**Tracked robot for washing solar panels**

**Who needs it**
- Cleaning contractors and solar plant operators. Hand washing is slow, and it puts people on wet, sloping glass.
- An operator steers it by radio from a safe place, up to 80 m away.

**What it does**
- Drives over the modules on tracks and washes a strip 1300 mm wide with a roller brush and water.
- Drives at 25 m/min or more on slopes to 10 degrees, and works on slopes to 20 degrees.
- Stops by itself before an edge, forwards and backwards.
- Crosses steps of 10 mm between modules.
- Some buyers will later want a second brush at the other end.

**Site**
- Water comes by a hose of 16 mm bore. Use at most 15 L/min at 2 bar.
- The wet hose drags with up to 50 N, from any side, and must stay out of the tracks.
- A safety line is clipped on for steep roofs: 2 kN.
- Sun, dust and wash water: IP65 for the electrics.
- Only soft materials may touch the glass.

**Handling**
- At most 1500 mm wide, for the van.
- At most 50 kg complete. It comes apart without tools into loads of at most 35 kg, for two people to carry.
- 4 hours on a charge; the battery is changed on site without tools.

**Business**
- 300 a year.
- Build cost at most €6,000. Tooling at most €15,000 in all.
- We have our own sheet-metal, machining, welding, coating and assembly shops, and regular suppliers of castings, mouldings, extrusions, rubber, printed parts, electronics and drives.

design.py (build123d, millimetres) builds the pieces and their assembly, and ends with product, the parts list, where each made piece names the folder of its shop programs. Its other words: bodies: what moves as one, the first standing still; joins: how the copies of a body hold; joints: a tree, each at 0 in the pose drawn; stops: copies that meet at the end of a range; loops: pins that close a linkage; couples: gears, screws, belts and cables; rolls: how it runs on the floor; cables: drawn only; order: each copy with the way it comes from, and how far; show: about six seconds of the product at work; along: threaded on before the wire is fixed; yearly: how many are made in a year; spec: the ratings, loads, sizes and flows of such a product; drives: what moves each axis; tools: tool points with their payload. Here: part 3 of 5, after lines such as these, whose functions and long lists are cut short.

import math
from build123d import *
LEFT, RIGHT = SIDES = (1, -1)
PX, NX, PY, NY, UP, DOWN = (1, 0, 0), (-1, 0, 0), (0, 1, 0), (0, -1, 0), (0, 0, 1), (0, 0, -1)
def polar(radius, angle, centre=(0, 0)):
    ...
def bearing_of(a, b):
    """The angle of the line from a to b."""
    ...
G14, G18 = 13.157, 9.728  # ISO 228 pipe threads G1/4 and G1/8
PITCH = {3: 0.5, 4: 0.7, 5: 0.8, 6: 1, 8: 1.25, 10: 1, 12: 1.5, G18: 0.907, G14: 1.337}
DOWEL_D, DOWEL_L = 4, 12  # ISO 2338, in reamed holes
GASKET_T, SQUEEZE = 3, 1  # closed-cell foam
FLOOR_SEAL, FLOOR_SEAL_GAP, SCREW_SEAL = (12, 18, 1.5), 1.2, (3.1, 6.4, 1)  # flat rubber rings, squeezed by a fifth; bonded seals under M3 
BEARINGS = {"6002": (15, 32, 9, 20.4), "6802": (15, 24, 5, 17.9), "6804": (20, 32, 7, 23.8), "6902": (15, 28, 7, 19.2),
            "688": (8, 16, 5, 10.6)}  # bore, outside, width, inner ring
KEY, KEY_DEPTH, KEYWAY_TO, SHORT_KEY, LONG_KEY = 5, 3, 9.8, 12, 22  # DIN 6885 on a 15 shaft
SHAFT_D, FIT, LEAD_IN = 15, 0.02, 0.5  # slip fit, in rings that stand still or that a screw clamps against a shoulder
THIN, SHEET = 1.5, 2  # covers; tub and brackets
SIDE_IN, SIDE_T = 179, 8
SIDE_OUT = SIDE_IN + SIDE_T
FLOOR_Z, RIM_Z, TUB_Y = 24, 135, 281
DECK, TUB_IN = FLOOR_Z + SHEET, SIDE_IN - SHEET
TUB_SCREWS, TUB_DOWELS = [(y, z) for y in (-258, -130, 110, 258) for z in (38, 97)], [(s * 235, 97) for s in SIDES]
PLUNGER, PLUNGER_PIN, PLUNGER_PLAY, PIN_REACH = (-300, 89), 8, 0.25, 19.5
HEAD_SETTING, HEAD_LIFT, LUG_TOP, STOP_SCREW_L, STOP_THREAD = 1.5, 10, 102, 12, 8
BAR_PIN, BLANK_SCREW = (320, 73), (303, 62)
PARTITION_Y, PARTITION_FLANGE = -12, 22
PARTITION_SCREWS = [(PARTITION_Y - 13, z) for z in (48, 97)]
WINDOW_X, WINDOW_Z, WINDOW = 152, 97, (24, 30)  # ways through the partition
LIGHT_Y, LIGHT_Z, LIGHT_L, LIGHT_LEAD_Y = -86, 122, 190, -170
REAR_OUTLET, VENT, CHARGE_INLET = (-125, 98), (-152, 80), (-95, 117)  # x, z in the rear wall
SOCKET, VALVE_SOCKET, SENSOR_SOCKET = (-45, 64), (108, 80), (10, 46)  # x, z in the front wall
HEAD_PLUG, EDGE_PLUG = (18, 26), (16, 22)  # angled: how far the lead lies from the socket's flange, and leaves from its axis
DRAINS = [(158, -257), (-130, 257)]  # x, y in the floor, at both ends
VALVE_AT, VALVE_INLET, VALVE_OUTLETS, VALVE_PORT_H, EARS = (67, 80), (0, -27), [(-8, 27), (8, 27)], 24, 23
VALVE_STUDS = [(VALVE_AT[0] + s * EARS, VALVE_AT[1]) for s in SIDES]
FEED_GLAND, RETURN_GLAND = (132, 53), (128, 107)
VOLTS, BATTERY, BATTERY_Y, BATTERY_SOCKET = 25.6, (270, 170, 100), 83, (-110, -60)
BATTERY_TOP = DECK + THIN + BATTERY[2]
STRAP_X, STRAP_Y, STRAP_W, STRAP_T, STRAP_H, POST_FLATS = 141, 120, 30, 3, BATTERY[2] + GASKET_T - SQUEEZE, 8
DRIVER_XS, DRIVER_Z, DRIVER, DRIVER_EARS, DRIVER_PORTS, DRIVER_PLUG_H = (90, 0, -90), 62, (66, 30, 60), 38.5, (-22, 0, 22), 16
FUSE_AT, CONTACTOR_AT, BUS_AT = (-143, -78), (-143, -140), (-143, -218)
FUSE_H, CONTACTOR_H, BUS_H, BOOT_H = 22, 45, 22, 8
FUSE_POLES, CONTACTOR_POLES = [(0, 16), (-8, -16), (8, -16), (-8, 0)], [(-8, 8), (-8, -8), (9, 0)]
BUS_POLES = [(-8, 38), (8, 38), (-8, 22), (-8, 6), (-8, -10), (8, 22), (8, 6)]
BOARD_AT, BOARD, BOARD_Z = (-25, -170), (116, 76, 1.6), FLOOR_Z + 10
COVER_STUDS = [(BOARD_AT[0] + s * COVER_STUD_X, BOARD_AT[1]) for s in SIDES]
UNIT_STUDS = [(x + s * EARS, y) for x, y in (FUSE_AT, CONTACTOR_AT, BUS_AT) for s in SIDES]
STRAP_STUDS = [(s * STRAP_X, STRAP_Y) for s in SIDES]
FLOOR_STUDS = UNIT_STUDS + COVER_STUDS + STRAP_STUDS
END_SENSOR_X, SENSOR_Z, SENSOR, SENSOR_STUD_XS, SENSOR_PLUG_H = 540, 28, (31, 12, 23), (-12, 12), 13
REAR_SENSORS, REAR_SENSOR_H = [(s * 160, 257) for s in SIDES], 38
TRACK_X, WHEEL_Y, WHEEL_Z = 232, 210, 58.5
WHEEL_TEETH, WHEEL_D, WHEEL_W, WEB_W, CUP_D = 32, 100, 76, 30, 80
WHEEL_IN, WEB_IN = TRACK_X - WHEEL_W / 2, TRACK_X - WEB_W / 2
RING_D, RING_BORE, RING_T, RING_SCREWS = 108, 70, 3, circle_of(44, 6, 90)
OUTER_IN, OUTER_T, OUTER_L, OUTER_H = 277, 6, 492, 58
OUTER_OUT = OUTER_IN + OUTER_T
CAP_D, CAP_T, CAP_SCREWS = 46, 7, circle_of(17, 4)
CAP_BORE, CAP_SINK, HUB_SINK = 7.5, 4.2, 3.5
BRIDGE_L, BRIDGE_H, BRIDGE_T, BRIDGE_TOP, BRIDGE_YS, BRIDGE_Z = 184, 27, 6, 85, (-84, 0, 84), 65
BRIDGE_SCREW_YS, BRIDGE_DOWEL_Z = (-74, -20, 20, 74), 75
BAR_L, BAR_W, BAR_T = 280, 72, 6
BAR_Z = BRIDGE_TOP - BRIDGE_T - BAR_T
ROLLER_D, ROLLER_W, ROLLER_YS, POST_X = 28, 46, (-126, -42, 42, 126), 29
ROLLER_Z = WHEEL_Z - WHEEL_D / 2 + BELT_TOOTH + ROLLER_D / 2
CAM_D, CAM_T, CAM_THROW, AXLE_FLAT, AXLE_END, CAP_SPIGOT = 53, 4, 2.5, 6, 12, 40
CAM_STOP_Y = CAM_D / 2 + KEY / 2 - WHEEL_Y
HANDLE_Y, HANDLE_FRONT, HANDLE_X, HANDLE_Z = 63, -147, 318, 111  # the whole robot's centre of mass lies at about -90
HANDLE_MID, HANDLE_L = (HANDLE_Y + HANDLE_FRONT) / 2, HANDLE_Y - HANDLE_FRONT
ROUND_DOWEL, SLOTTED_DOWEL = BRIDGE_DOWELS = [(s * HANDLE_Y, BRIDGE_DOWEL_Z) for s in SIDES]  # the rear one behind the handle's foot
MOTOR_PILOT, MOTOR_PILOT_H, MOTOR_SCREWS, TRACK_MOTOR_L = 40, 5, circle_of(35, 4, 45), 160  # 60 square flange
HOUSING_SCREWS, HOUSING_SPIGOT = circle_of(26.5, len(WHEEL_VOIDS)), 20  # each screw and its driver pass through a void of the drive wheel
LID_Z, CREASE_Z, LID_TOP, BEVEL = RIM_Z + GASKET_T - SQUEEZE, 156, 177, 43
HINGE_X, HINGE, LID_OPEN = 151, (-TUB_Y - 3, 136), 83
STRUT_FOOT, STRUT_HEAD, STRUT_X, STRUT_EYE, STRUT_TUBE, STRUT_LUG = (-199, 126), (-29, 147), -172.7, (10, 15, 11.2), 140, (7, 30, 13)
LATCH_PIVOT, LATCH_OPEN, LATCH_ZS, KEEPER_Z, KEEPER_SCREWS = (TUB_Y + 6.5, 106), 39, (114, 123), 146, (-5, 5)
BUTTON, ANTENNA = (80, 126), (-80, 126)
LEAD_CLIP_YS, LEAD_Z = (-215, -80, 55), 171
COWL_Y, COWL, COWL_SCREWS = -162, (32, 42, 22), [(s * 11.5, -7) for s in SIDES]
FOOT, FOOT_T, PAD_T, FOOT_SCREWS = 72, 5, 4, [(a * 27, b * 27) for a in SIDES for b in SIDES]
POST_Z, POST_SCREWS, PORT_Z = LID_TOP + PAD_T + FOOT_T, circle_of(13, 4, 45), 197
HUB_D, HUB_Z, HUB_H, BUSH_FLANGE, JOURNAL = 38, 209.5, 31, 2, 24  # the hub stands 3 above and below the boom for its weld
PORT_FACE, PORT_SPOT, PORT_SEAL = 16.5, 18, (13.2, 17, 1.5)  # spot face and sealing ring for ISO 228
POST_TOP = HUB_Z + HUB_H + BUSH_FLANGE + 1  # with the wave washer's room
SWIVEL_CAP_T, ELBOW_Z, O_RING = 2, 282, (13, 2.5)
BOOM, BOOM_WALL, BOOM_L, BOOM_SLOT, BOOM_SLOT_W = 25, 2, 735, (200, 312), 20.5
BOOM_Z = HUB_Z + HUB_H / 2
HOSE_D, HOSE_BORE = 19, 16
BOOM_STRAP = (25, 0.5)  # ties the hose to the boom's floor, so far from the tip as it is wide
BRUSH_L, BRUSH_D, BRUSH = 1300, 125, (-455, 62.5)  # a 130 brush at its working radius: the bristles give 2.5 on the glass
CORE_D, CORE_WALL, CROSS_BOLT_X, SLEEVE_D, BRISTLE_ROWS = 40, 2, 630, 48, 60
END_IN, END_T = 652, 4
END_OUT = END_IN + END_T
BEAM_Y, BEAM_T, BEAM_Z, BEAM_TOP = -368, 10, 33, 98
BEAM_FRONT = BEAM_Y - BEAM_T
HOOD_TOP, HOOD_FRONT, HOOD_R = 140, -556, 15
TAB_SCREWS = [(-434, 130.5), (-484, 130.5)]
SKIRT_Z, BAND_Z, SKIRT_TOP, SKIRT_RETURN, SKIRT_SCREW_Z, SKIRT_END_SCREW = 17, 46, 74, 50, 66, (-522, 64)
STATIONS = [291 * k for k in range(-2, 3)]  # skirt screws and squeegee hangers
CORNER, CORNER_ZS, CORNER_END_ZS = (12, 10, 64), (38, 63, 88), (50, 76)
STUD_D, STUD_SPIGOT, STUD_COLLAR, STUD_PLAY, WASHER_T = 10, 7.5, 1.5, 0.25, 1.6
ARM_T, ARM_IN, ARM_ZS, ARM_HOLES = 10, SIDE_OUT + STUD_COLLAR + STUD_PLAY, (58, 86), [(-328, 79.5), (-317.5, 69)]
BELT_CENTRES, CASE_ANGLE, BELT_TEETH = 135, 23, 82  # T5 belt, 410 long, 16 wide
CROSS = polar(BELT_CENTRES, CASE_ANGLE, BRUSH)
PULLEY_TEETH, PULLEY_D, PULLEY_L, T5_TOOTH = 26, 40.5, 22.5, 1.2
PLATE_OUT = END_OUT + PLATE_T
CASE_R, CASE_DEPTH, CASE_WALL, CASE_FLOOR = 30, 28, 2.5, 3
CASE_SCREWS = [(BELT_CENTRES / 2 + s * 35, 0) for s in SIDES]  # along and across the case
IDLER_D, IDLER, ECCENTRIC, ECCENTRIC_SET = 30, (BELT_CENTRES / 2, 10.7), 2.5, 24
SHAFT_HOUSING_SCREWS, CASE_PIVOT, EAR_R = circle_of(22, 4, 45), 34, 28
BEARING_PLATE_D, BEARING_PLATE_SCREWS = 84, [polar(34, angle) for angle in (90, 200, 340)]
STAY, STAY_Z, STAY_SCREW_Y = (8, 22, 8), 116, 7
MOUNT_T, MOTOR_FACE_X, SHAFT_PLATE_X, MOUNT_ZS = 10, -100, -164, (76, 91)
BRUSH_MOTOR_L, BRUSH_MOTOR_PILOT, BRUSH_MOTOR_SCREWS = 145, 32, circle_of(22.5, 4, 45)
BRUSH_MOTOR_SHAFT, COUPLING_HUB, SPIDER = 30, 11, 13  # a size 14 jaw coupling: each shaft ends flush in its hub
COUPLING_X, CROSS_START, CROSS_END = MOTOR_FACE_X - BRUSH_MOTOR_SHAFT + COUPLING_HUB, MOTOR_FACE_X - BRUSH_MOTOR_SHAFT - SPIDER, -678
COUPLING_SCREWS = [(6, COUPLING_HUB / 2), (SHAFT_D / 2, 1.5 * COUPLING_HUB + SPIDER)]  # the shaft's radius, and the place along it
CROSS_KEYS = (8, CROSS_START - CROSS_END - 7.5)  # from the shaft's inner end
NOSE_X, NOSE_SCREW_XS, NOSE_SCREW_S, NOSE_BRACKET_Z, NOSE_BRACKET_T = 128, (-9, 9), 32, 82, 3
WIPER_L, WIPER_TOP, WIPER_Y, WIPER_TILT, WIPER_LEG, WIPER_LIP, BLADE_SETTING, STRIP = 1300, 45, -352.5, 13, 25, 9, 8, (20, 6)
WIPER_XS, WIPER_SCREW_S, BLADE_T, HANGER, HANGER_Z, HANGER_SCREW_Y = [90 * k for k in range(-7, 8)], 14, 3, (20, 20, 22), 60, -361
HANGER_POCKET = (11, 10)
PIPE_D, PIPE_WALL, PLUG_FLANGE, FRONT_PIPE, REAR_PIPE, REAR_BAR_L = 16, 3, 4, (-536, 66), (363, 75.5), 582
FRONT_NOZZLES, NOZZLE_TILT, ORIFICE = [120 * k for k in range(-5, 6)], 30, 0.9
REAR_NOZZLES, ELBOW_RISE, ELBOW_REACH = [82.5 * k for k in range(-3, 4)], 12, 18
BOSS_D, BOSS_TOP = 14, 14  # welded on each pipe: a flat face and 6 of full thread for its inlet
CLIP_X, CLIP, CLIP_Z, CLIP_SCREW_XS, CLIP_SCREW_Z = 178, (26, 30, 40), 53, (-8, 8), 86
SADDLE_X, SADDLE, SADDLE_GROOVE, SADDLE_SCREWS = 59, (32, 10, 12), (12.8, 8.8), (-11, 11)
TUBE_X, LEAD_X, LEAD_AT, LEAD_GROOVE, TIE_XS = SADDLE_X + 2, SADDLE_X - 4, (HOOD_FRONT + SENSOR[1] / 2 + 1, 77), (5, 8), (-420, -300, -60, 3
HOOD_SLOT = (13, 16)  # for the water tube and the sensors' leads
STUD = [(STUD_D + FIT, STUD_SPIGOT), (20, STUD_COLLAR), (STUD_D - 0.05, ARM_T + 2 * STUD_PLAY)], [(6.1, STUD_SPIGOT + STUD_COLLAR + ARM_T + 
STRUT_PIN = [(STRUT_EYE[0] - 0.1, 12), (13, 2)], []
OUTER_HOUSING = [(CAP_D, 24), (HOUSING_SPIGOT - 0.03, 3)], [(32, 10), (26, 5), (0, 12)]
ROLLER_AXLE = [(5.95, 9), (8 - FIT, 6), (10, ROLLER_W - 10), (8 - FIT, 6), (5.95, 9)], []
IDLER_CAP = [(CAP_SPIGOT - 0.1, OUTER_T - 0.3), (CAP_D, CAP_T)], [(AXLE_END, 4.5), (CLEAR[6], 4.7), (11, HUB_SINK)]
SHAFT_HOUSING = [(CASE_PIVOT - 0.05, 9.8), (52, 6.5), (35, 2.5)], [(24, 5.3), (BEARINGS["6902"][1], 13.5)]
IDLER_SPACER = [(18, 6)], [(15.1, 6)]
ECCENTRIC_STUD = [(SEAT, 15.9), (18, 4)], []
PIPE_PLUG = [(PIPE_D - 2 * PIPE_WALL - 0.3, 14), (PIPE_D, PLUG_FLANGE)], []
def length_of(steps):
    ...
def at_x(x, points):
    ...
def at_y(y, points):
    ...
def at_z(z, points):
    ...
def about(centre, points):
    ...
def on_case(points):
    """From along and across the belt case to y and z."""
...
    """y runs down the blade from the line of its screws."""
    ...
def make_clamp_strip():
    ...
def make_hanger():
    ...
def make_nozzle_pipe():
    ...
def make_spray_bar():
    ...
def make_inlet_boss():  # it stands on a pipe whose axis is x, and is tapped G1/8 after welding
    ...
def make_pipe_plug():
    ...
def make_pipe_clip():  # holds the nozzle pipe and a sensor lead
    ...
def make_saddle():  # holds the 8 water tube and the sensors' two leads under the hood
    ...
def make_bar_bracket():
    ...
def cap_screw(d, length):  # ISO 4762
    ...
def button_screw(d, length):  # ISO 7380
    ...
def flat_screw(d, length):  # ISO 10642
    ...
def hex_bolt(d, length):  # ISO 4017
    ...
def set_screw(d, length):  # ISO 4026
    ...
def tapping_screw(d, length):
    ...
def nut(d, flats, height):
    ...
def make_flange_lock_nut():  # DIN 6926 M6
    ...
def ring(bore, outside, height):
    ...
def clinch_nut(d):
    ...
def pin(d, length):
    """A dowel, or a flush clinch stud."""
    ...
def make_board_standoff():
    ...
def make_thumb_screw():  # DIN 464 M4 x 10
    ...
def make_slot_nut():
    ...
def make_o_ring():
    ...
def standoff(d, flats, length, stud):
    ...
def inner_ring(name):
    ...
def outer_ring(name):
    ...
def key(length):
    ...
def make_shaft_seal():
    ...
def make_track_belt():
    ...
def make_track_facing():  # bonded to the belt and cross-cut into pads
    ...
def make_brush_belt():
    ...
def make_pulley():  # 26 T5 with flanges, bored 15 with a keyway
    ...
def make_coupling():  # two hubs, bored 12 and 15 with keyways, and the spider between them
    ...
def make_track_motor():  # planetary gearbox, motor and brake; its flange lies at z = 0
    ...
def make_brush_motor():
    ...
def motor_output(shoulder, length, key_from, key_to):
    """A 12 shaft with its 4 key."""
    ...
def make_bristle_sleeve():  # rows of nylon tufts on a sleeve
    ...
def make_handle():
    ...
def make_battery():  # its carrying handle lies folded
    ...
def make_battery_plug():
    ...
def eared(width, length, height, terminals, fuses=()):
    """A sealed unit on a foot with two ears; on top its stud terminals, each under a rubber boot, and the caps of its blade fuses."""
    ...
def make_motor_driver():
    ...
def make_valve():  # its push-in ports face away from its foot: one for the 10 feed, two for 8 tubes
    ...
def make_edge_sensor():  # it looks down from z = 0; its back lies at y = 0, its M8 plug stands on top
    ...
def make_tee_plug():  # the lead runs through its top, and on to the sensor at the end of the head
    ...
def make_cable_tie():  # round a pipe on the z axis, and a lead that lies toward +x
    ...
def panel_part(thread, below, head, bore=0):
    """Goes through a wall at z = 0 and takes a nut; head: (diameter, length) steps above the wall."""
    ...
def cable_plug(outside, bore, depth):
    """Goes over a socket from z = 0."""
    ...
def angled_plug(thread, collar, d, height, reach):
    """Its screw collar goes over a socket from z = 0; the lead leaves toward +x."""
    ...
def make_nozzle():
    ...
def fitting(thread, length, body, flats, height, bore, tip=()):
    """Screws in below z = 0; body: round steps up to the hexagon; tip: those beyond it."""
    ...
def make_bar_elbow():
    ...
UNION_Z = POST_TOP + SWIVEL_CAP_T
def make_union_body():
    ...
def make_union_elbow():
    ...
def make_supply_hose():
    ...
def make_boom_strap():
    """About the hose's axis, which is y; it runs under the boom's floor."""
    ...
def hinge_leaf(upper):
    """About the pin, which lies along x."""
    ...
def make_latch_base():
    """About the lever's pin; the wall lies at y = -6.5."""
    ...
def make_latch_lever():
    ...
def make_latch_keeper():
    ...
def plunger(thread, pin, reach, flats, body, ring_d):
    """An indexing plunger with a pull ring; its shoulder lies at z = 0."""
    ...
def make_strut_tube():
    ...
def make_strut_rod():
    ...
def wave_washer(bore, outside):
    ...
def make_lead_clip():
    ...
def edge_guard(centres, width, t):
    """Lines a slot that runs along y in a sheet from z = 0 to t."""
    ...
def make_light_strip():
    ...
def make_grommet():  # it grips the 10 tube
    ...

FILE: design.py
# ================================================================ Where each copy goes: the left side first
def at(points, way=UP):
    return [Location(Plane(p, z_dir=way)) for p in points]


def outward(x, points, way=1):
    """On both sides of the robot, with z pointing away from its middle (way -1: toward it) and y up."""
    return [Location(Plane((s * x, y, z), (0, s * way, 0), (s * way, 0, 0))) for s in SIDES for y, z in points]


def on_tracks(points):
    return [Pos(s * TRACK_X + x, y, z) for s in SIDES for x, y, z in points]


def plates(inner, t, z=0):
    """One flat piece on both sides."""
    return [Pos(inner, 0, z), Pos(-inner - t, 0, z)]


def keyed(x, centre, way=-1):
    """On a shaft of the brush drive, with z along way and the key toward the top of the case."""
    return Location(Plane((x, *centre), (0, *polar(1, CASE_ANGLE + 90)), (way, 0, 0)))


def in_case(x, point=(0, 0), way=1):
    return Location(Plane((x, *on_case([point])[0]), (0, *polar(1, CASE_ANGLE)), (way, 0, 0)))


def rolling(xs):
    return [Location(Plane((s * TRACK_X + x, y, ROLLER_Z), PY, PX)) for s in SIDES for y in ROLLER_YS for x in xs]


WHEELS = [DRIVE, IDLE]
WHEEL_OUT, ARM_OUT, CAP_OUT = WHEEL_IN + WHEEL_W, ARM_IN + ARM_T, OUTER_OUT + CAP_T
RING_HOLES = about(DRIVE, RING_SCREWS) + about(IDLE, RING_SCREWS)
LID_UNDER, HOOD_IN, SEALED_DECK = LID_TOP - THIN, HOOD_FRONT + THIN, DECK + FLOOR_SEAL_GAP
PULLEY_SEAT = -PLATE_OUT - PULLEY_L + 6

BRUSH_AT, CROSS_AT = keyed(0, BRUSH), keyed(CROSS_START, CROSS)
TRACK_BEARINGS = [p for trio in zip(outward(OUTER_IN - 24, [DRIVE]), outward(WEB_IN, [IDLE]), outward(WEB_IN + WEB_W - 9, [IDLE])) for p in trio]
BEARINGS_6002 = TRACK_BEARINGS + [keyed(PLATE_OUT, BRUSH), keyed(9 - PLATE_OUT, BRUSH)]
BEARINGS_6902 = [keyed(SHAFT_PLATE_X - MOUNT_T, CROSS, 1), keyed(-END_OUT, CROSS, 1)]
COLLARS = [keyed(SHAFT_PLATE_X - MOUNT_T, CROSS), keyed(7 - END_OUT, CROSS, 1)]
HINGES = [Pos(s * HINGE_X, *HINGE) for s in SIDES]
LATCHES = [Pos(s * HINGE_X, *LATCH_PIVOT) for s in SIDES]
LUG_FACE, STRUT_WAY = THIN - SIDE_OUT + STRUT_LUG[0], (0, *polar(1, bearing_of(STRUT_FOOT, STRUT_HEAD)))
STRUT_AT = Location(Plane((STRUT_X, *STRUT_FOOT), PX, STRUT_WAY))
STRAP_Z, DRIVER_Y, DRIVER_TOP = DECK + THIN + STRAP_H, PARTITION_Y - SHEET, DRIVER_Z + DRIVER[2] / 2
BATTERY_PLUG = (BATTERY_SOCKET[0], BATTERY_Y + BATTERY_SOCKET[1], BATTERY_TOP)
FRONT_PLUGS = [(x, LEAD_AT[0], SENSOR_Z + SENSOR[2]) for x in SENSOR_XS]
SENSOR_PLUGS = FRONT_PLUGS[:2] + at_z(SEALED_DECK + REAR_SENSOR_H, REAR_SENSORS)
STOPS = [(s * (SIDE_IN + SIDE_T / 2), PLUNGER[0]) for s in SIDES]
EYE_ANGLE, RING_FACE = bearing_of(*EYE_SCREWS), OUTER_IN - 24 + BEARINGS["6002"][2]
WALL_SOCKETS, AXLE_X = [VALVE_SOCKET, SENSOR_SOCKET], TRACK_X - AXLE_L / 2
TENSION_AT = in_case(-PLATE_OUT, IDLER, -1)


def on_studs(beyond):
    """So far beyond the faces that the studs are pressed into: the head's two, then the spray bar's two."""
    return [p for point in PIVOTS for p in outward(SIDE_OUT + beyond, [point])]


def on_socket(point):
    """On a socket in the front wall, with the lead toward the right side."""
    return [Location(Plane((point[0], -TUB_Y - 3, point[1]), NX, NY))]


def on_idlers(x):
    """The right side's cams hang down, so that clockwise tightens both belts."""
    return [place * Rot(Z=turn) for place, turn in zip(outward(x, [IDLE]), (0, 180))]


STUD_END = length_of(STUD[0]) - STUD_SPIGOT

PLACES = {
    # Body
    "Left side plate": [Pos(SIDE_IN, 0, 0)],
    "Right side plate": [Pos(-SIDE_IN, 0, 0)],
    "Tub side": plates(TUB_IN, SHEET),
    "Tub nut": outward(TUB_IN, TUB_SCREWS, -1),
    "Tub dowel": outward(SIDE_OUT - DOWEL_L, TUB_DOWELS),
    "Tub screw": outward(SIDE_OUT, TUB_SCREWS),
    "Flange nut": outward(TUB_IN - SHEET, PARTITION_SCREWS, -1),
    "Partition screw": outward(SIDE_OUT, PARTITION_SCREWS),
    "Tub stud": at(at_z(FLOOR_Z, FLOOR_STUDS)) + at(at_y(SHEET - TUB_Y, VALVE_STUDS), NY),
    "Wall nut": at(at_y(SHEET - TUB_Y, TUB_HINGE_SCREWS), PY),
    "Partition nut": at(at_y(PARTITION_Y, DRIVER_SCREWS), PY),
    "Window guard": [Location(Plane.XZ.offset(-PARTITION_Y)) * Pos(s * WINDOW_X, WINDOW_Z) for s in SIDES],
    "Lid gasket": [Pos(0, 0, RIM_Z)],
    "Light strip": [Pos(SIDE_OUT, LIGHT_Y, LIGHT_Z)],
    "Tube gland": at(at_y(-TUB_Y, [RETURN_GLAND]), NY) + at(at_y(TUB_Y, [REAR_OUTLET]), PY),
    "Gland nut": at(at_y(SHEET - TUB_Y, [RETURN_GLAND]), PY) + at(at_y(TUB_Y - SHEET, [REAR_OUTLET]), NY),
    "Feed gland": at(at_y(-TUB_Y, [FEED_GLAND]), NY),
    "Vent": at(at_y(TUB_Y, [VENT]), PY),
    "Vent nut": at(at_y(TUB_Y - SHEET, [VENT]), NY),
    "Head socket": at(at_y(-TUB_Y, [SOCKET]), NY),
    "Socket nut": at(at_y(SHEET - TUB_Y, [SOCKET, FEED_GLAND]), PY),
    "Head plug": on_socket(SOCKET),
    "Signal socket": at(at_y(-TUB_Y, [VALVE_SOCKET]), NY),
    "Signal plug": on_socket(VALVE_SOCKET),
    "Edge socket": at(at_y(-TUB_Y, [SENSOR_SOCKET]), NY),
    "Edge plug": on_socket(SENSOR_SOCKET),
    "Charge socket": at(at_y(TUB_Y, [CHARGE_INLET]), PY),
    "Signal nut": at(at_y(SHEET - TUB_Y, WALL_SOCKETS), PY) + at(at_y(TUB_Y - SHEET, [CHARGE_INLET]), NY),
    "Floor seal": at(at_z(DECK, REAR_SENSORS + DRAINS)),
    "Drain valve": at(at_z(SEALED_DECK, DRAINS)),
    "Drain nut": at(at_z(FLOOR_Z, DRAINS), DOWN),
    "Rear edge sensor": at(at_z(SEALED_DECK, REAR_SENSORS)),
    "Sensor nut": at(at_z(FLOOR_Z, REAR_SENSORS), DOWN),
    "Sensor plug": at(SENSOR_PLUGS),
    "Pivot stud": on_studs(-STUD_SPIGOT),
    "Arm bush": on_studs(ARM_IN - SIDE_OUT),
    "Stud washer": on_studs(STUD_END),
    "Stud screw": on_studs(STUD_END + WASHER_T),
    "Stud nut": outward(SIDE_IN, PIVOTS[:1], -1) + at([(SIDE_IN, *PIVOTS[1])], NX),
    "Blanking screw": outward(ARM_OUT, [(-BLANK_SCREW[0], BLANK_SCREW[1])]) + at([(SIDE_OUT, *BLANK_SCREW)], PX),
    "Line eye": [Location(Plane((-SIDE_IN, *polar(math.dist(*EYE_SCREWS) / 2, EYE_ANGLE, BLANK_SCREW)), (0, *polar(1, EYE_ANGLE)), (0, *polar(1, EYE_ANGLE - 90))))],
    "Eye screw": at([(-SIDE_OUT, *BLANK_SCREW)], NX),
    "Stop screw": at(at_z(PLUNGER[1] + PLUNGER_PIN / 2 + STOP_SCREW_L, STOPS)),
    "Stop nut": [Location(point, 90) for point in at_z(LUG_TOP, STOPS)],
    # Electrics
    "Battery tray": [Pos(0, BATTERY_Y, DECK)],
    "Battery": [Pos(0, BATTERY_Y, DECK + THIN)],
    "Battery post": [Pos(*point, DECK + THIN) for point in STRAP_STUDS],
    "Battery strap": [Pos(0, STRAP_Y, STRAP_Z)],
    "Battery pad": [Pos(s * (BATTERY[0] / 2 - 16), STRAP_Y, STRAP_Z - GASKET_T) for s in SIDES],
    "Battery plug": [Pos(*BATTERY_PLUG)],
    "Strap screw": at(at_z(STRAP_Z + STRAP_T, STRAP_STUDS)),
    "Motor driver": [Pos(x, DRIVER_Y, DRIVER_Z) for x in DRIVER_XS],
    "Driver screw": at(at_y(DRIVER_Y - 3, DRIVER_SCREWS), NY),
    "Driver plug": at([(x + dx, DRIVER_Y - DRIVER[1] / 2, DRIVER_TOP) for x in DRIVER_XS for dx in DRIVER_PORTS]),
    "Main fuse": [Pos(*FUSE_AT, DECK)],
    "Contactor": [Pos(*CONTACTOR_AT, DECK)],
    "Distribution block": [Pos(*BUS_AT, DECK)],
    "Water valve": [Location(Plane(at_y(-TUB_Y, [VALVE_AT])[0], PX, NY))],
    "Unit nut": at(at_z(DECK + 3, UNIT_STUDS) + at_z(DECK + THIN, COVER_STUDS)) + at(at_y(-TUB_Y - 3, VALVE_STUDS), NY),
    "Board standoff": at(at_z(FLOOR_Z, BOARD_POINTS)),
    "Controller board": [Pos(*BOARD_AT, BOARD_Z)],
    "Board screw": at(at_z(BOARD_Z + BOARD[2], BOARD_POINTS)),
    "Board cover": [Pos(*BOARD_AT, DECK)],
    # Tracks
    "Track motor": outward(TUB_IN, [DRIVE]),
    "Track motor shaft": outward(TUB_IN, [DRIVE]),
    "Track motor screw": outward(SIDE_OUT, about(DRIVE, MOTOR_SCREWS)),
    "Inner housing": outward(DRIVE_SHAFT_X, [DRIVE]),
    "Housing screw": outward(SIDE_OUT + 6, about(DRIVE, HOUSING_SCREWS)),
    "Bearing 6804": outward(DRIVE_SHAFT_X + 5, [DRIVE]),
    "Shaft seal": outward(DRIVE_SHAFT_X + 14, [DRIVE]),
    "Drive shaft": outward(DRIVE_SHAFT_X, [DRIVE]),
    "Wheel key": outward(TRACK_X, [DRIVE]),
    "Drive wheel": outward(WHEEL_IN, [DRIVE]),
    "Idler wheel": outward(WHEEL_IN, [IDLE]),
    "Flange ring": outward(WHEEL_IN, WHEELS, -1) + outward(WHEEL_OUT, WHEELS),
    "Ring screw": outward(WHEEL_IN - RING_T, RING_HOLES, -1) + outward(WHEEL_OUT + RING_T, RING_HOLES),
    "Spacer": outward(WEB_IN + WEB_W, [DRIVE]) + [keyed(-END_OUT, CROSS)],
    "Bearing 6002": BEARINGS_6002,
    "Shaft washer": outward(RING_FACE, [DRIVE]),
    "Shaft screw": outward(RING_FACE + WASHER_T, [DRIVE]),
    "Outer housing": outward(OUTER_IN - 24, [DRIVE]),
    "Bearing spring": outward(OUTER_IN - 24 + OUTER_HOUSING[1][0][1], [DRIVE]),
    "Idler axle": on_idlers(AXLE_X),
    "Idler sleeve": outward(WEB_IN, [IDLE], -1) + outward(WEB_IN + WEB_W, [IDLE]),
    "Tension cam": on_idlers(SIDE_OUT) + on_idlers(OUTER_IN - CAM_T),
    "Cam stop": [Location(Plane((s * (x - SHAFT_D / 2 + KEY_DEPTH - KEY / 2), CAM_STOP_Y, WHEEL_Z), (s, 0, 0), UP)) for x in (SIDE_OUT, OUTER_IN) for s in SIDES],
    "Bridge": [Pos(TRACK_X, 0, BRIDGE_TOP), Location((-TRACK_X, 0, BRIDGE_TOP), (0, 0, 180))],
    "Bridge dowel": outward(SIDE_OUT - DOWEL_L / 2, BRIDGE_DOWELS) + outward(OUTER_IN - DOWEL_L / 2, BRIDGE_DOWELS),
    "Bridge screw": outward(SIDE_OUT + BRIDGE_T, [(y, BRIDGE_Z) for y in BRIDGE_SCREW_YS]),
    "Roller bar": on_tracks([(0, 0, BAR_Z)]),
    "Roller post": on_tracks([(s * POST_X, y, BAR_Z) for y in ROLLER_YS for s in SIDES]),
    "Post screw": on_tracks([(s * POST_X, y, BAR_Z + BAR_T) for y in ROLLER_YS[::3] for s in SIDES]),
    "Long post screw": on_tracks([(s * POST_X, y, BRIDGE_TOP) for y in ROLLER_YS[1:3] for s in SIDES]),
    "Roller": rolling([-ROLLER_W / 2]),
    "Roller axle": rolling([-length_of(ROLLER_AXLE[0]) / 2]),
    "Bearing 688": rolling([-ROLLER_W / 2, ROLLER_W / 2 - 5]),
    "Track belt": outward(TRACK_X, [(0, WHEEL_Z)]),
    "Track facing": [Location(Plane((s * TRACK_X, 0, WHEEL_Z), PY, PX)) for s in SIDES],
    "Left outer plate": [Pos(OUTER_IN, 0, WHEEL_Z)],
    "Right outer plate": [Pos(-OUTER_IN, 0, WHEEL_Z)],
    "Plate screw": outward(OUTER_OUT, [(y, BRIDGE_Z) for y in (*BRIDGE_YS, -HANDLE_Y)]),
    "Hub cap": outward(OUTER_OUT, [DRIVE]),
    "Idler cap": outward(CAP_OUT - length_of(IDLER_CAP[0]), [IDLE]),
    "Cap screw": outward(CAP_OUT - CAP_SINK, about(DRIVE, CAP_SCREWS) + about(IDLE, CAP_SCREWS)),
    "Hub screw": outward(CAP_OUT - HUB_SINK, WHEELS),
    "Handle": [Pos(OUTER_OUT, HANDLE_MID, BRIDGE_Z), Location((-OUTER_OUT, HANDLE_MID, BRIDGE_Z), (0, 0, 180))],
    "Handle grip": at([(s * HANDLE_X, HANDLE_FRONT + 12, HANDLE_Z) for s in SIDES], PY),
    "Handle screw": outward(OUTER_OUT + 4, [(y, BRIDGE_Z) for y in (HANDLE_Y, HANDLE_FRONT)]),
    # Lid, swivel and boom
    "Lid nut": at(at_y(THIN - TUB_Y, LID_HINGE_SCREWS), PY) + at(at_y(TUB_Y - THIN, LID_LATCH_SCREWS), NY),
    "Fixed hinge leaf": HINGES,
    "Moving hinge leaf": HINGES,
    "Hinge screw": at(at_y(-TUB_Y - 2, TUB_HINGE_SCREWS + LID_HINGE_SCREWS), NY),
    "Latch base": LATCHES,
    "Latch lever": LATCHES,
    "Latch keeper": [Pos(s * HINGE_X, TUB_Y, KEEPER_Z) for s in SIDES],
    "Screw seal": at(at_y(TUB_Y - SHEET, TUB_LATCH_SCREWS), NY),
    "Latch screw": at(at_y(TUB_Y - SHEET - SCREW_SEAL[2], TUB_LATCH_SCREWS), NY) + at(at_y(TUB_Y + 2, LID_LATCH_SCREWS), PY),
    "Stop button": [Pos(*BUTTON, LID_TOP)],
    "Button nut": at([(*BUTTON, LID_UNDER)], DOWN),
    "Antenna": [Pos(*ANTENNA, LID_TOP)],
    "Antenna nut": at([(*ANTENNA, LID_UNDER)], DOWN),
    "Cowl": [Pos(0, COWL_Y, LID_TOP)],
    "Cowl screw": at(at_z(LID_UNDER, about((0, COWL_Y), COWL_SCREWS)), DOWN),
    "Grommet": at([(0, COWL_Y, LID_TOP + 10)], PY),
    "Lead clip": at([(x, y, LID_UNDER) for x, _ in (BUTTON, ANTENNA) for y in LEAD_CLIP_YS], UP),
    "Strut lug": [Pos(THIN - SIDE_OUT, *STRUT_HEAD)],
    "Strut tube": [STRUT_AT],
    "Strut rod": [STRUT_AT],
    "Strut pin": at([(-SIDE_IN, *STRUT_FOOT)], PX),
    "Strut pin screw": at([(-SIDE_OUT, *STRUT_FOOT)], NX),
    "Strut bush": at([(LUG_FACE, *STRUT_HEAD)], PX),
    "Strut bush screw": at([(LUG_FACE + length_of(STRUT_PIN[0]), *STRUT_HEAD)], PX),
    "Swivel bearer": [Pos(0, 0, LID_UNDER)],
    "Foot pad": [Pos(0, 0, LID_TOP)],
    "Swivel foot": [Pos(0, 0, LID_TOP + PAD_T)],
    "Foot screw": at(at_z(LID_UNDER - THIN, FOOT_SCREWS), DOWN),
    "Swivel post": [Pos(0, 0, POST_FOOT)],
    "Swivel screw": at(at_z(LID_TOP + PAD_T, POST_SCREWS), DOWN),
    "Port seal": at([(0, -PORT_FACE, PORT_Z)], NY),
    "Outlet fitting": at([(0, -PORT_FACE - PORT_SEAL[2], PORT_Z)], NY),
    "Swivel bush": at([(0, 0, HUB_Z - BUSH_FLANGE)]) + at([(0, 0, HUB_Z + HUB_H + BUSH_FLANGE)], DOWN),
    "Boom hub": [Pos(0, 0, HUB_Z)],
    "Boom": [Pos(0, 0, BOOM_Z)],
    "Wave washer": [Pos(0, 0, POST_TOP)],
    "Swivel cap": [Pos(0, 0, POST_TOP)],
    "Union seal": [Pos(0, 0, POST_TOP + SWIVEL_CAP_T / 2)],
    "Union body": [Pos(0, 0, UNION_Z)],
    "Union elbow": [Pos(0, 0, UNION_Z)],
    "Hose clamp": at([(0, 21, ELBOW_Z)], PY),
    "Boom strap": [Pos(0, BOOM_L - BOOM_STRAP[0], BOOM_Z)],
    # Head
    "Head arm": plates(ARM_IN, ARM_T),
    "Arm screw": at(at_y(BEAM_FRONT, ARM_SCREWS), NY),
    "Head plunger": outward(ARM_OUT, [PLUNGER]),
    "Corner block": [Pos(s * (END_IN - CORNER[0] / 2), BEAM_FRONT - CORNER[1] / 2, BEAM_Z) for s in SIDES],
    "Corner screw": at(at_y(BEAM_Y, CORNER_SCREWS), PY),
    "Left end plate": [Pos(END_IN, 0, 0)],
    "Right end plate": [Pos(-END_IN, 0, 0)],
    "End screw": outward(END_OUT, END_SCREWS),
    "Tab screw": outward(END_OUT, TAB_SCREWS),
    "Hood screw": at(at_z(BEAM_TOP + THIN, HOOD_SCREWS)),
    "Hood nut": outward(END_IN - THIN, TAB_SCREWS, -1) + at([(x, HOOD_IN, SKIRT_SCREW_Z) for x in STATIONS], PY),
    "Skirt screw": at([(x, HOOD_FRONT - 2 * THIN, SKIRT_SCREW_Z) for x in STATIONS], NY),
    "Skirt end screw": outward(END_OUT + 2 * THIN, [SKIRT_END_SCREW]),
    "Skirt stud": at(at_y(HOOD_FRONT - THIN, SENSOR_STUDS), PY),
    "Edge sensor": [Pos(x, HOOD_FRONT, SENSOR_Z) for x in SENSOR_XS],
    "Tee plug": [Pos(*point) for point in FRONT_PLUGS[2:]],
    "Skirt nut": at(at_y(HOOD_FRONT + SENSOR[1], SENSOR_STUDS), PY),
    "Cable tie": [Location(Plane((x, *FRONT_PIPE), (0, *polar(1, bearing_of(FRONT_PIPE, LEAD_AT))), PX)) for x in TIE_XS],
    "Hood guard": [Location(HOOD_INLET)],
    "Saddle": [Location(face.offset(-THIN)) for face in SADDLE_FACES],
    "Saddle screw": [p for face in SADDLE_FACES for p in at(on_facet(face, SADDLE_SCREWS), face.z_dir)],
    "Pipe clip": [Pos(s * CLIP_X, HOOD_IN, CLIP_Z) for s in SIDES],
    "Clip screw": at(at_y(HOOD_FRONT, CLIP_SCREWS), NY),
    "Nozzle pipe": [Pos(0, *FRONT_PIPE)],
    "Pipe plug": outward(END_IN - length_of(PIPE_PLUG[0]), [FRONT_PIPE]) + outward(REAR_BAR_L / 2 - length_of(PIPE_PLUG[0]), [REAR_PIPE]),
    "Pipe screw": outward(END_OUT + THIN, [FRONT_PIPE]),
    "Nozzle": at([(x, *polar(PIPE_D / 2, NOZZLE_TILT - 90, FRONT_PIPE)) for x in FRONT_NOZZLES], NOZZLE_WAY)
    + at([(x, *polar(PIPE_D / 2, -90, REAR_PIPE)) for x in REAR_NOZZLES], DOWN),
    "Inlet boss": [Pos(TUBE_X, *FRONT_PIPE), Pos(0, *REAR_PIPE)],
    "Inlet fitting": [Pos(TUBE_X, FRONT_PIPE[0], FRONT_PIPE[1] + BOSS_TOP)],
    "Motor plate": [Pos(MOTOR_FACE_X - MOUNT_T, 0, 0)],
    "Shaft plate": [Pos(SHAFT_PLATE_X - MOUNT_T, 0, 0)],
    "Mount screw": at(at_y(BEAM_FRONT, MOUNT_SCREWS), NY),
    "Brush motor": [Location(Plane((MOTOR_FACE_X, *CROSS), NY, NX))],
    "Brush motor shaft": [keyed(MOTOR_FACE_X, CROSS)],
    "Brush motor screw": at(at_x(MOTOR_FACE_X - MOUNT_T, about(CROSS, BRUSH_MOTOR_SCREWS)), NX),
    "Coupling": [keyed(COUPLING_X, CROSS)],
    "Cross shaft": [CROSS_AT],
    "Short key": [CROSS_AT * Pos(Z=z) for z in CROSS_KEYS] + [keyed(-STUB_X - STUB_KEY_Z, BRUSH)],
    "Bearing 6902": BEARINGS_6902,
    "Shaft collar": COLLARS,
    "Collar screw": [p * Location((SHAFT_D / 2 + 5, 0, 18), (0, 90, 0)) for p in COLLARS],
    "Coupling screw": [keyed(COUPLING_X, CROSS) * Location((-r - 6, 0, z), (0, -90, 0)) for r, z in COUPLING_SCREWS],
    "Shaft housing": [in_case(-END_IN - SHAFT_HOUSING[0][0][1], (BELT_CENTRES, 0))],
    "Shaft housing screw": at(at_x(SHAFT_HOUSING[0][1][1] - END_IN, on_case(about((BELT_CENTRES, 0), SHAFT_HOUSING_SCREWS))), PX),
    "Back plate": [in_case(-PLATE_OUT)],
    "Slot nut": [Location(Plane((s * END_IN, *point), (0, *polar(1, bearing_of(*travel_of(point, s)))), (s, 0, 0))) for s in SIDES for point in PLATE_SCREWS[s]],
    "Disc screw": at(at_x(PLATE_OUT, PLATE_SCREWS[LEFT]), PX),
    "Side screw": at(at_x(-PLATE_OUT, PLATE_SCREWS[RIGHT]), NX),
    "Pulley": [keyed(-PLATE_OUT, c) for c in (CROSS, BRUSH)],
    "Large washer": [keyed(PULLEY_SEAT, c) for c in (CROSS, BRUSH)],
    "Pulley screw": [keyed(PULLEY_SEAT - 1.6, c) for c in (CROSS, BRUSH)],
    "Brush belt": [in_case(-PLATE_OUT - 12)],
    "Idler spacer": [TENSION_AT],
    "Bearing 6802": [TENSION_AT * Pos(Z=length_of(IDLER_SPACER[0]) + k * BEARINGS["6802"][2]) for k in (0, 1)],
    "Tension wheel": [TENSION_AT * Pos(Z=4)],
    "Eccentric stud": [TENSION_AT * Location((0, 0, 0.1), -ECCENTRIC_SET)],
    "Eccentric screw": [in_case(-PLATE_OUT - 0.1 - length_of(ECCENTRIC_STUD[0]), ECCENTRIC_SCREW, -1)],
    "Case post": [in_case(-PLATE_OUT, p, -1) for p in CASE_SCREWS],
    "Belt case": [in_case(-PLATE_OUT)],
    "Case screw": [in_case(-PLATE_OUT - CASE_DEPTH, p, -1) for p in CASE_SCREWS],
    "Bearing plate": outward(END_IN, [BRUSH])[:1],
    "Stay block": [Pos(END_OUT, BRUSH[0], STAY_Z)],
    "Stay screw": at(at_x(END_OUT + STAY[0], STAY_SCREWS), PX),
    "Stay set screw": [Pos(END_OUT + STAY[0] / 2, BRUSH[0], BRUSH[1] + BEARING_PLATE_D / 2 + 25)],
    "Brush core": [BRUSH_AT],
    "Bristle sleeve": [BRUSH_AT],
    "Idle stub": [keyed(STUB_X, BRUSH, 1)],
    "Drive stub": [keyed(-STUB_X, BRUSH)],
    "Cross bolt": [BRUSH_AT * Location((0, SLEEVE_D / 2 - 1, s * CROSS_BOLT_X), (-90, 0, 0)) for s in SIDES],
    "Cross bolt nut": [BRUSH_AT * Location((0, 1 - SLEEVE_D / 2, s * CROSS_BOLT_X), (90, 0, 0)) for s in SIDES],
    "Brush washer": [keyed(PLATE_OUT, BRUSH, 1)],
    "Brush bolt": [keyed(PLATE_OUT + 2, BRUSH, 1)],
    "Nose bracket": [Pos(s * NOSE_X, 0, 0) for s in SIDES],
    "Bracket screw": at([(x, BEAM_Y + NOSE_BRACKET_T, NOSE_BRACKET_Z) for x in NOSE_SCREWS], PY),
    "Bracket nut": at(on_facet(NOSE_FACE, NOSE_SCREWS, -THIN - NOSE_BRACKET_T), -NOSE_FACE.z_dir),
    "Nose screw": at(on_facet(NOSE_FACE, NOSE_SCREWS), NOSE_FACE.z_dir),
    "Hanger": [Pos(x, BEAM_Y, WIPER_TOP) for x in STATIONS],
    "Hanger screw": at([(x, BEAM_Y + HANGER[1] - HANGER_POCKET[1], HANGER_Z) for x in STATIONS], PY),
    "Holder screw": at([(x, HANGER_SCREW_Y, WIPER_TOP - SHEET) for x in STATIONS], DOWN),
    "Holder nut": at(on_facet(WIPER_FACE, WIPER_XS, -SHEET), -WIPER_FACE.z_dir),
    "Squeegee blade": [Location(WIPER_FACE)],
    "Clamp strip": [Location(WIPER_FACE.offset(BLADE_T))],
    "Strip screw": at(on_facet(WIPER_FACE, WIPER_XS, BLADE_T + SHEET), WIPER_FACE.z_dir),
    # Rear spray bar
    "Spray bar": [Pos(0, *REAR_PIPE)],
    "Bar bracket": plates(ARM_IN, ARM_T),
    "Bar set screw": at([(s * (ARM_IN + ARM_T / 2), REAR_PIPE[0], REAR_PIPE[1] - PIPE_D / 2 - 8) for s in SIDES], DOWN),
    "Bar elbow": [Pos(0, REAR_PIPE[0], REAR_PIPE[1] + BOSS_TOP)],
    "Bar plunger": outward(ARM_OUT, [BAR_PIN]),
}
for _name in BEARINGS:
    PLACES[f"Inner ring {_name}"] = PLACES[f"Outer ring {_name}"] = PLACES.pop(f"Bearing {_name}")
for _name in ("Tub", "Partition", "Lid", "Supply hose", "Beam", "Hood", "Skirt", "Skirt band", "Nose cover", "Squeegee holder"):
    PLACES[_name] = [Location()]


def placed(name, piece):
    return [place * piece for place in PLACES[name]]


if __name__ == "__main__":
    assembly = Compound(children=[
        *placed("Tub", make_tub()),  # Tub
        *placed("Tub side", make_tub_side()),  # Tub side
        *placed("Tub nut", clinch_nut(5)),  # Tub nut
        *placed("Tub stud", pin(4, 12)),  # Tub stud
        *placed("Left side plate", make_left_side_plate()),  # Left side plate
        *placed("Right side plate", make_right_side_plate()),  # Right side plate
        *placed("Tub dowel", pin(DOWEL_D, DOWEL_L)),  # Tub dowel
        *placed("Tub screw", flat_screw(5, 16)),  # Tub screw

        *placed("Partition", make_partition()),  # Partition
        *placed("Flange nut", clinch_nut(5)),  # Flange nut
        *placed("Partition screw", flat_screw(5, 16)),  # Partition screw
        *placed("Wall nut", clinch_nut(3)),  # Wall nut
        *placed("Partition nut", clinch_nut(4)),  # Partition nut
        *placed("Window guard", edge_guard(*WINDOW, SHEET)),  # Window guard
        *placed("Lid gasket", make_lid_gasket()),  # Lid gasket
        *placed("Light strip", make_light_strip()),  # Light strip
        *placed("Tube gland", panel_part(14, 8, [(17, 4), (13, 8)], 8)),  # Tube gland
        *placed("Gland nut", nut(14, 17, 4)),  # Gland nut
        *placed("Feed gland", panel_part(16, 8, [(20, 4), (16, 10)], 10)),  # Feed gland
        *placed("Vent", panel_part(8, 8, [(12, 3)], 3)),  # Vent
        *placed("Vent nut", nut(8, 12, 3)),  # Vent nut
        *placed("Head socket", panel_part(16, 18, [(24, 3), (16, 8)])),  # Head socket
        *placed("Socket nut", nut(16, 20, 4)),  # Socket nut
        *placed("Head plug", angled_plug(16, 22, 18, *HEAD_PLUG)),  # Head plug
        *placed("Signal socket", panel_part(12, 14, [(18, 3), (12, 8)])),  # Signal socket
        *placed("Signal plug", cable_plug([(16, 10), (14, 12), (11, 5)], 12, 8)),  # Signal plug
        *placed("Edge socket", panel_part(12, 14, [(18, 3), (12, 8)])),  # Edge socket
        *placed("Edge plug", angled_plug(12, 16, 14, *EDGE_PLUG)),  # Edge plug
        *placed("Charge socket", panel_part(12, 14, [(16, 3), (14, 5)])),  # Charge socket
        *placed("Signal nut", nut(12, 17, 4)),  # Signal nut
        *placed("Floor seal", ring(*FLOOR_SEAL)),  # Floor seal
        *placed("Drain valve", panel_part(12, 8, [(18, 1.5)], 4)),  # Drain valve
        *placed("Drain nut", nut(12, 17, 4)),  # Drain nut
        *placed("Rear edge sensor", panel_part(12, 8, [(18, 4), (12, REAR_SENSOR_H - 4), (8, 6)])),  # Rear edge sensor
        *placed("Sensor nut", nut(12, 17, 4)),  # Sensor nut
        *placed("Sensor plug", cable_plug([(10, SENSOR_PLUG_H - 4), (7, 4)], 8, 6)),  # Sensor plug
        *placed("Pivot stud", make_pivot_stud()),  # Pivot stud
        *placed("Arm bush", ring(STUD_D, 12, ARM_T)),  # Arm bush
        *placed("Stud washer", ring(6.4, 18, WASHER_T)),  # Stud washer
        *placed("Stud screw", button_screw(6, 35)),  # Stud screw
        *placed("Stud nut", make_flange_lock_nut()),  # Stud nut
        *placed("Blanking screw", button_screw(6, 8)),  # Blanking screw
        *placed("Line eye", make_line_eye()),  # Line eye
        *placed("Eye screw", button_screw(6, 20)),  # Eye screw
        *placed("Stop screw", set_screw(4, STOP_SCREW_L)),  # Stop screw
        *placed("Stop nut", nut(4, 7, 2.2)),  # Stop nut
        *placed("Battery tray", make_battery_tray()),  # Battery tray
        *placed("Battery", make_battery()),  # Battery
        *placed("Battery post", make_battery_post()),  # Battery post
        *placed("Battery strap", make_battery_strap()),  # Battery strap
        *placed("Battery pad", make_battery_pad()),  # Battery pad
        *placed("Strap screw", make_thumb_screw()),  # Strap screw
        *placed("Battery plug", make_battery_plug()),  # Battery plug
        *placed("Motor driver", make_motor_driver()),  # Motor driver
        *placed("Driver screw", cap_screw(4, 8)),  # Driver screw
        *placed("Driver plug", cable_plug([(14, DRIVER_PLUG_H)], 11 - FIT, 5)),  # Driver plug
        *placed("Main fuse", eared(30, 50, FUSE_H, FUSE_POLES)),  # Main fuse
        *placed("Contactor", eared(34, 50, CONTACTOR_H, CONTACTOR_POLES)),  # Contactor
        *placed("Distribution block", eared(34, 96, BUS_H, BUS_POLES, [(x, -36) for x in (-10, 0, 10)])),  # Distribution block
        *placed("Water valve", make_valve()),  # Water valve
        *placed("Unit nut", nut(4, 7, 5)),  # Unit nut
        *placed("Board standoff", make_board_standoff()),  # Board standoff
        *placed("Controller board", make_controller_board()),  # Controller board
        *placed("Board screw", cap_screw(3, 6)),  # Board screw
        *placed("Board cover", make_board_cover()),  # Board cover
        *placed("Track motor", make_track_motor()),  # Track motor
        *placed("Track motor shaft", motor_output(MOTOR_PILOT_H, 27, 6, 24)),  # Track motor shaft
        *placed("Track motor screw", flat_screw(5, 20)),  # Track motor screw
        *placed("Inner housing", make_inner_housing()),  # Inner housing
        *placed("Housing screw", cap_screw(4, 12)),  # Housing screw
        *placed("Inner ring 6804", inner_ring("6804")),  # Inner ring 6804
        *placed("Outer ring 6804", outer_ring("6804")),  # Outer ring 6804
        *placed("Inner ring 6002", inner_ring("6002")),  # Inner ring 6002
        *placed("Outer ring 6002", outer_ring("6002")),  # Outer ring 6002
        *placed("Inner ring 688", inner_ring("688")),  # Inner ring 688
        *placed("Outer ring 688", outer_ring("688")),  # Outer ring 688
        *placed("Inner ring 6902", inner_ring("6902")),  # Inner ring 6902
        *placed("Outer ring 6902", outer_ring("6902")),  # Outer ring 6902
        *placed("Inner ring 6802", inner_ring("6802")),  # Inner ring 6802
        *placed("Outer ring 6802", outer_ring("6802")),  # Outer ring 6802
        *placed("Shaft seal", make_shaft_seal()),  # Shaft seal
        *placed("Drive shaft", make_drive_shaft()),  # Drive shaft
        *placed("Wheel key", key(LONG_KEY)),  # Wheel key
        *placed("Drive wheel", make_drive_wheel()),  # Drive wheel
        *placed("Idler wheel", make_idler_wheel()),  # Idler wheel
        *placed("Flange ring", make_flange_ring()),  # Flange ring
        *placed("Ring screw", flat_screw(3, 10)),  # Ring screw
        *placed("Spacer", make_spacer()),  # Spacer
        *placed("Shaft washer", ring(6.4, 18, WASHER_T)),  # Shaft washer
        *placed("Shaft screw", button_screw(6, 12)),  # Shaft screw
        *placed("Outer housing", make_outer_housing()),  # Outer housing
        *placed("Bearing spring", wave_washer(27, 31)),  # Bearing spring
        *placed("Idler axle", make_idler_axle()),  # Idler axle
        *placed("Idler sleeve", make_idler_sleeve()),  # Idler sleeve
        *placed("Tension cam", make_tension_cam()),  # Tension cam
        *placed("Cam stop", key(LONG_KEY)),  # Cam stop
        *placed("Bridge", make_bridge()),  # Bridge
        *placed("Bridge dowel", pin(DOWEL_D, DOWEL_L)),  # Bridge dowel
        *placed("Bridge screw", cap_screw(5, 12)),  # Bridge screw
        *placed("Roller bar", make_roller_bar()),  # Roller bar
        *placed("Roller post", make_roller_post()),  # Roller post
        *placed("Post screw", button_screw(5, 16)),  # Post screw
        *placed("Long post screw", button_screw(5, 20)),  # Long post screw
        *placed("Roller", make_roller()),  # Roller
        *placed("Roller axle", make_roller_axle()),  # Roller axle
        *placed("Track belt", make_track_belt()),  # Track belt
        *placed("Track facing", make_track_facing()),  # Track facing
        *placed("Left outer plate", make_left_outer_plate()),  # Left outer plate
        *placed("Right outer plate", make_right_outer_plate()),  # Right outer plate
        *placed("Plate screw", button_screw(5, 12)),  # Plate screw
        *placed("Hub cap", make_hub_cap()),  # Hub cap
        *placed("Idler cap", make_idler_cap()),  # Idler cap
        *placed("Cap screw", cap_screw(4, 16)),  # Cap screw
        *placed("Hub screw", button_screw(6, 16)),  # Hub screw
        *placed("Handle", make_handle()),  # Handle
        *placed("Handle grip", ring(10, 16, HANDLE_L - 24)),  # Handle grip
        *placed("Handle screw", button_screw(5, 16)),  # Handle screw
        *placed("Lid", make_lid()),  # Lid
        *placed("Lid nut", clinch_nut(3)),  # Lid nut
        *placed("Fixed hinge leaf", hinge_leaf(False)),  # Fixed hinge leaf
        *placed("Moving hinge leaf", hinge_leaf(True)),  # Moving hinge leaf
        *placed("Hinge screw", button_screw(3, 6)),  # Hinge screw
        *placed("Latch base", make_latch_base()),  # Latch base
        *placed("Latch lever", make_latch_lever()),  # Latch lever
        *placed("Latch keeper", make_latch_keeper()),  # Latch keeper
        *placed("Screw seal", ring(*SCREW_SEAL)),  # Screw seal
        *placed("Latch screw", button_screw(3, 8)),  # Latch screw
        *placed("Stop button", panel_part(19, 27, [(24, 3), (19, 2)])),  # Stop button
        *placed("Button nut", nut(19, 22, 3)),  # Button nut
        *placed("Antenna", panel_part(12, 14, [(24, 3)])),  # Antenna
        *placed("Antenna nut", nut(12, 17, 4)),  # Antenna nut
        *placed("Cowl", make_cowl()),  # Cowl
        *placed("Cowl screw", tapping_screw(2.9, 9.5)),  # Cowl screw
        *placed("Grommet", make_grommet()),  # Grommet
        *placed("Lead clip", make_lead_clip()),  # Lead clip
        *placed("Strut lug", make_strut_lug()),  # Strut lug
        *placed("Strut tube", make_strut_tube()),  # Strut tube
        *placed("Strut rod", make_strut_rod()),  # Strut rod
        *placed("Strut pin", make_strut_pin()),  # Strut pin
        *placed("Strut pin screw", flat_screw(5, 16)),  # Strut pin screw
        *placed("Strut bush", make_strut_bush()),  # Strut bush
        *placed("Strut bush screw", button_screw(5, 20)),  # Strut bush screw
        *placed("Swivel bearer", make_swivel_bearer()),  # Swivel bearer
        *placed("Foot pad", make_foot_pad()),  # Foot pad
        *placed("Swivel foot", make_swivel_foot()),  # Swivel foot
        *placed("Foot screw", cap_screw(5, 12)),  # Foot screw
        *placed("Swivel post", make_swivel_post()),  # Swivel post
        *placed("Swivel screw", flat_screw(4, 10)),  # Swivel screw
        *placed("Port seal", ring(*PORT_SEAL)),  # Port seal
        *placed("Outlet fitting", fitting(G14, 9, [(17, 2), (15, 14)], 16, 13, 8, [(13, 5)])),  # Outlet fitting
        *placed("Swivel bush", make_swivel_bush()),  # Swivel bush
        *placed("Boom hub", make_boom_hub()),  # Boom hub
        *placed("Boom", make_boom()),  # Boom
        *placed("Wave washer", wave_washer(JOURNAL + 0.5, 36)),  # Wave washer
        *placed("Swivel cap", make_swivel_cap()),  # Swivel cap
        *placed("Union seal", make_o_ring()),  # Union seal
        *placed("Union body", make_union_body()),  # Union body
        *placed("Union elbow", make_union_elbow()),  # Union elbow
        *placed("Supply hose", make_supply_hose()),  # Supply hose
        *placed("Hose clamp", ring(HOSE_D, HOSE_D + 1.4, 11)),  # Hose clamp
        *placed("Boom strap", make_boom_strap()),  # Boom strap
        *placed("Beam", make_beam()),  # Beam
        *placed("Head arm", make_head_arm()),  # Head arm
        *placed("Arm screw", cap_screw(6, 20)),  # Arm screw
        *placed("Head plunger", plunger(12, PLUNGER_PIN, PIN_REACH, 19, 28, 30)),  # Head plunger
        *placed("Corner block", make_corner_block()),  # Corner block
        *placed("Corner screw", button_screw(4, 20)),  # Corner screw
        *placed("Left end plate", make_left_end_plate()),  # Left end plate
        *placed("Right end plate", make_right_end_plate()),  # Right end plate
        *placed("End screw", flat_screw(4, 10)),  # End screw
        *placed("Tab screw", flat_screw(4, 10)),  # Tab screw
        *placed("Hood", make_hood()),  # Hood
        *placed("Hood screw", button_screw(4, 10)),  # Hood screw
        *placed("Hood nut", clinch_nut(4)),  # Hood nut
        *placed("Skirt", make_skirt()),  # Skirt
        *placed("Skirt band", make_skirt_band()),  # Skirt band
        *placed("Skirt screw", button_screw(4, 8)),  # Skirt screw
        *placed("Skirt end screw", button_screw(4, 8)),  # Skirt end screw
        *placed("Skirt stud", pin(3, 20)),  # Skirt stud
        *placed("Edge sensor", make_edge_sensor()),  # Edge sensor
        *placed("Skirt nut", nut(3, 5.5, 4)),  # Skirt nut
        *placed("Cable tie", make_cable_tie()),  # Cable tie
        *placed("Tee plug", make_tee_plug()),  # Tee plug
        *placed("Hood guard", edge_guard(*HOOD_SLOT, THIN)),  # Hood guard
        *placed("Saddle", make_saddle()),  # Saddle
        *placed("Saddle screw", button_screw(4, 10)),  # Saddle screw
        *placed("Pipe clip", make_pipe_clip()),  # Pipe clip
        *placed("Clip screw", button_screw(4, 10)),  # Clip screw
        *placed("Nozzle pipe", make_nozzle_pipe()),  # Nozzle pipe
        *placed("Pipe plug", make_pipe_plug()),  # Pipe plug
        *placed("Pipe screw", button_screw(5, 12)),  # Pipe screw
        *placed("Nozzle", make_nozzle()),  # Nozzle
        *placed("Inlet boss", make_inlet_boss()),  # Inlet boss
        *placed("Inlet fitting", fitting(G18, 5, [], 13, 8, 6, [(12, 5)])),  # Inlet fitting
        *placed("Motor plate", make_motor_plate()),  # Motor plate
        *placed("Shaft plate", make_shaft_plate()),  # Shaft plate
        *placed("Mount screw", cap_screw(5, 20)),  # Mount screw
        *placed("Brush motor", make_brush_motor()),  # Brush motor
        *placed("Brush motor shaft", motor_output(3, BRUSH_MOTOR_SHAFT, 19.5, 29.5)),  # Brush motor shaft
        *placed("Brush motor screw", cap_screw(5, 16)),  # Brush motor screw
        *placed("Coupling", make_coupling()),  # Coupling
        *placed("Coupling screw", set_screw(4, 6)),  # Coupling screw
        *placed("Cross shaft", make_cross_shaft()),  # Cross shaft
        *placed("Short key", key(SHORT_KEY)),  # Short key
        *placed("Shaft collar", make_shaft_collar()),  # Shaft collar
        *placed("Collar screw", set_screw(4, 5)),  # Collar screw
        *placed("Shaft housing", make_shaft_housing()),  # Shaft housing
        *placed("Shaft housing screw", cap_screw(3, 10)),  # Shaft housing screw
        *placed("Back plate", make_back_plate()),  # Back plate
        *placed("Slot nut", make_slot_nut()),  # Slot nut
        *placed("Disc screw", flat_screw(4, 10)),  # Disc screw
        *placed("Side screw", flat_screw(4, 10)),  # Side screw
        *placed("Pulley", make_pulley()),  # Pulley
        *placed("Large washer", ring(6.4, 18, WASHER_T)),  # Large washer
        *placed("Pulley screw", button_screw(6, 12)),  # Pulley screw
        *placed("Brush belt", make_brush_belt()),  # Brush belt
        *placed("Idler spacer", make_idler_spacer()),  # Idler spacer
        *placed("Tension wheel", make_tension_wheel()),  # Tension wheel
        *placed("Eccentric stud", make_eccentric_stud()),  # Eccentric stud
        *placed("Eccentric screw", button_screw(4, 25)),  # Eccentric screw
        *placed("Case post", standoff(3, 5.5, CASE_DEPTH - CASE_FLOOR, 5)),  # Case post
        *placed("Belt case", make_belt_case()),  # Belt case
        *placed("Case screw", flat_screw(3, 10)),  # Case screw
        *placed("Bearing plate", make_bearing_plate()),  # Bearing plate
        *placed("Stay block", make_stay_block()),  # Stay block
        *placed("Stay screw", button_screw(3, 12)),  # Stay screw
        *placed("Stay set screw", set_screw(4, 25)),  # Stay set screw
        *placed("Brush core", make_brush_core()),  # Brush core
        *placed("Bristle sleeve", make_bristle_sleeve()),  # Bristle sleeve
        *placed("Idle stub", make_idle_stub()),  # Idle stub
        *placed("Drive stub", make_drive_stub()),  # Drive stub
        *placed("Cross bolt", cap_screw(6, 55)),  # Cross bolt
        *placed("Cross bolt nut", nut(6, 10, 7)),  # Cross bolt nut
        *placed("Brush washer", ring(8.4, 20, 2)),  # Brush washer
        *placed("Brush bolt", hex_bolt(8, 12)),  # Brush bolt
        *placed("Nose bracket", make_nose_bracket()),  # Nose bracket
        *placed("Bracket nut", clinch_nut(4)),  # Bracket nut
        *placed("Bracket screw", button_screw(4, 10)),  # Bracket screw
        *placed("Nose cover", make_nose_cover()),  # Nose cover
        *placed("Nose screw", button_screw(4, 8)),  # Nose screw
        *placed("Hanger", make_hanger()),  # Hanger
        *placed("Hanger screw", cap_screw(5, 20)),  # Hanger screw
        *placed("Squeegee holder", make_squeegee_holder()),  # Squeegee holder
        *placed("Holder screw", button_screw(4, 8)),  # Holder screw
        *placed("Holder nut", clinch_nut(4)),  # Holder nut
        *placed("Squeegee blade", make_squeegee_blade()),  # Squeegee blade
        *placed("Clamp strip", make_clamp_strip()),  # Clamp strip
        *placed("Strip screw", button_screw(4, 10)),  # Strip screw
        *placed("Spray bar", make_spray_bar()),  # Spray bar
        *placed("Bar bracket", make_bar_bracket()),  # Bar bracket
        *placed("Bar set screw", set_screw(5, 8)),  # Bar set screw
        *placed("Bar elbow", make_bar_elbow()),  # Bar elbow
        *placed("Bar plunger", plunger(10, 6, PIN_REACH, 12, 6, 26)),  # Bar plunger
    ])


# ================================================================ Materials and bought parts
AL, AL_SHEET, EXTRUDED = "aluminium 6061-T6", "aluminium 5052-H32", "aluminium 6063-T6"
STAINLESS, STAINLESS_BAR, ACETAL, EPDM = "stainless steel 304", "stainless steel 303", "acetal (POM)", "rubber EPDM"
BLACK, BLUE, BRIGHT, STEEL, BLACK_STEEL, RUBBER = "#262626 paint", "#2186dc paint", "aluminium", "stainless steel", "blackened steel", "black rubber"
TRACK_MOTOR = "geared brushless DC motor 24 V 100 W, 3000 rpm, 30:1, with Hall sensors and spring brake, IP65"
BRUSH_MOTOR = "geared brushless DC motor 24 V 150 W, 3000 rpm, 9:1, with Hall sensors, IP65"
TRACK_BELT = "timing belt 75 T10 1160 with a cross-cut rubber facing"
HANDLE, LID_HINGE, LATCH = "angled aluminium carry handle 210 with grip", "butt hinge 28 x 35", "over-centre draw latch 55"
STRUT = "telescopic lid stay 170 to 270 that locks when extended, 1000 N"
UNION = "rotary water union G1/4 with an elbow for 16 hose, 10 bar"


def made(name, material, finish, **more):
    return {"folder": name.lower().replace(" ", "_"), "material": material, "finish": finish, **more}


def standard(name, finish=STEEL):
    return {"bought": name, "finish": finish, "material": "stainless steel"}


def unit(name, material, finish, grams, *threads):
    return {"bought": name, "material": material, "finish": finish, "grams": grams, "threads": list(threads)}


def male(d, pitch, z0, z1, point=(0, 0)):
    return {"male": True, "d": d, "pitch": pitch, "from": [*point, z0], "to": [*point, z1]}


def female(*sizes):
    return {**male(*sizes), "male": False}


def stop_thread(side):
    """In a side plate, from the top of its lug down to the plunger's slot."""
    return female(4, PITCH[4], LUG_TOP, LUG_TOP - STOP_THREAD, (side * SIDE_T / 2, PLUNGER[0]))


def lock_nut(d, pitch, height):
    return unit(f"panel nut M{d}x{pitch}", "brass", "nickel", round(d * height / 16, 1), female(d, pitch, 0, height))


PIECES = {
    # Body
    "Tub": made("Tub", AL_SHEET, BLACK),
    "Tub side": made("Tub side", AL_SHEET, BLACK),
    "Tub nut": standard("CLINCH M5"),
    "Tub stud": standard("STUD M4x12"),
    "Left side plate": made("Left side plate", AL, BLACK, threads=[stop_thread(LEFT)]),
    "Right side plate": made("Right side plate", AL, BLACK, threads=[stop_thread(RIGHT)]),
    "Tub dowel": standard("ISO2338 4x12"),
    "Tub screw": standard("ISO10642 M5x16", BLACK_STEEL),
    "Partition": made("Partition", AL_SHEET, BRIGHT),
    "Flange nut": standard("CLINCH M5"),
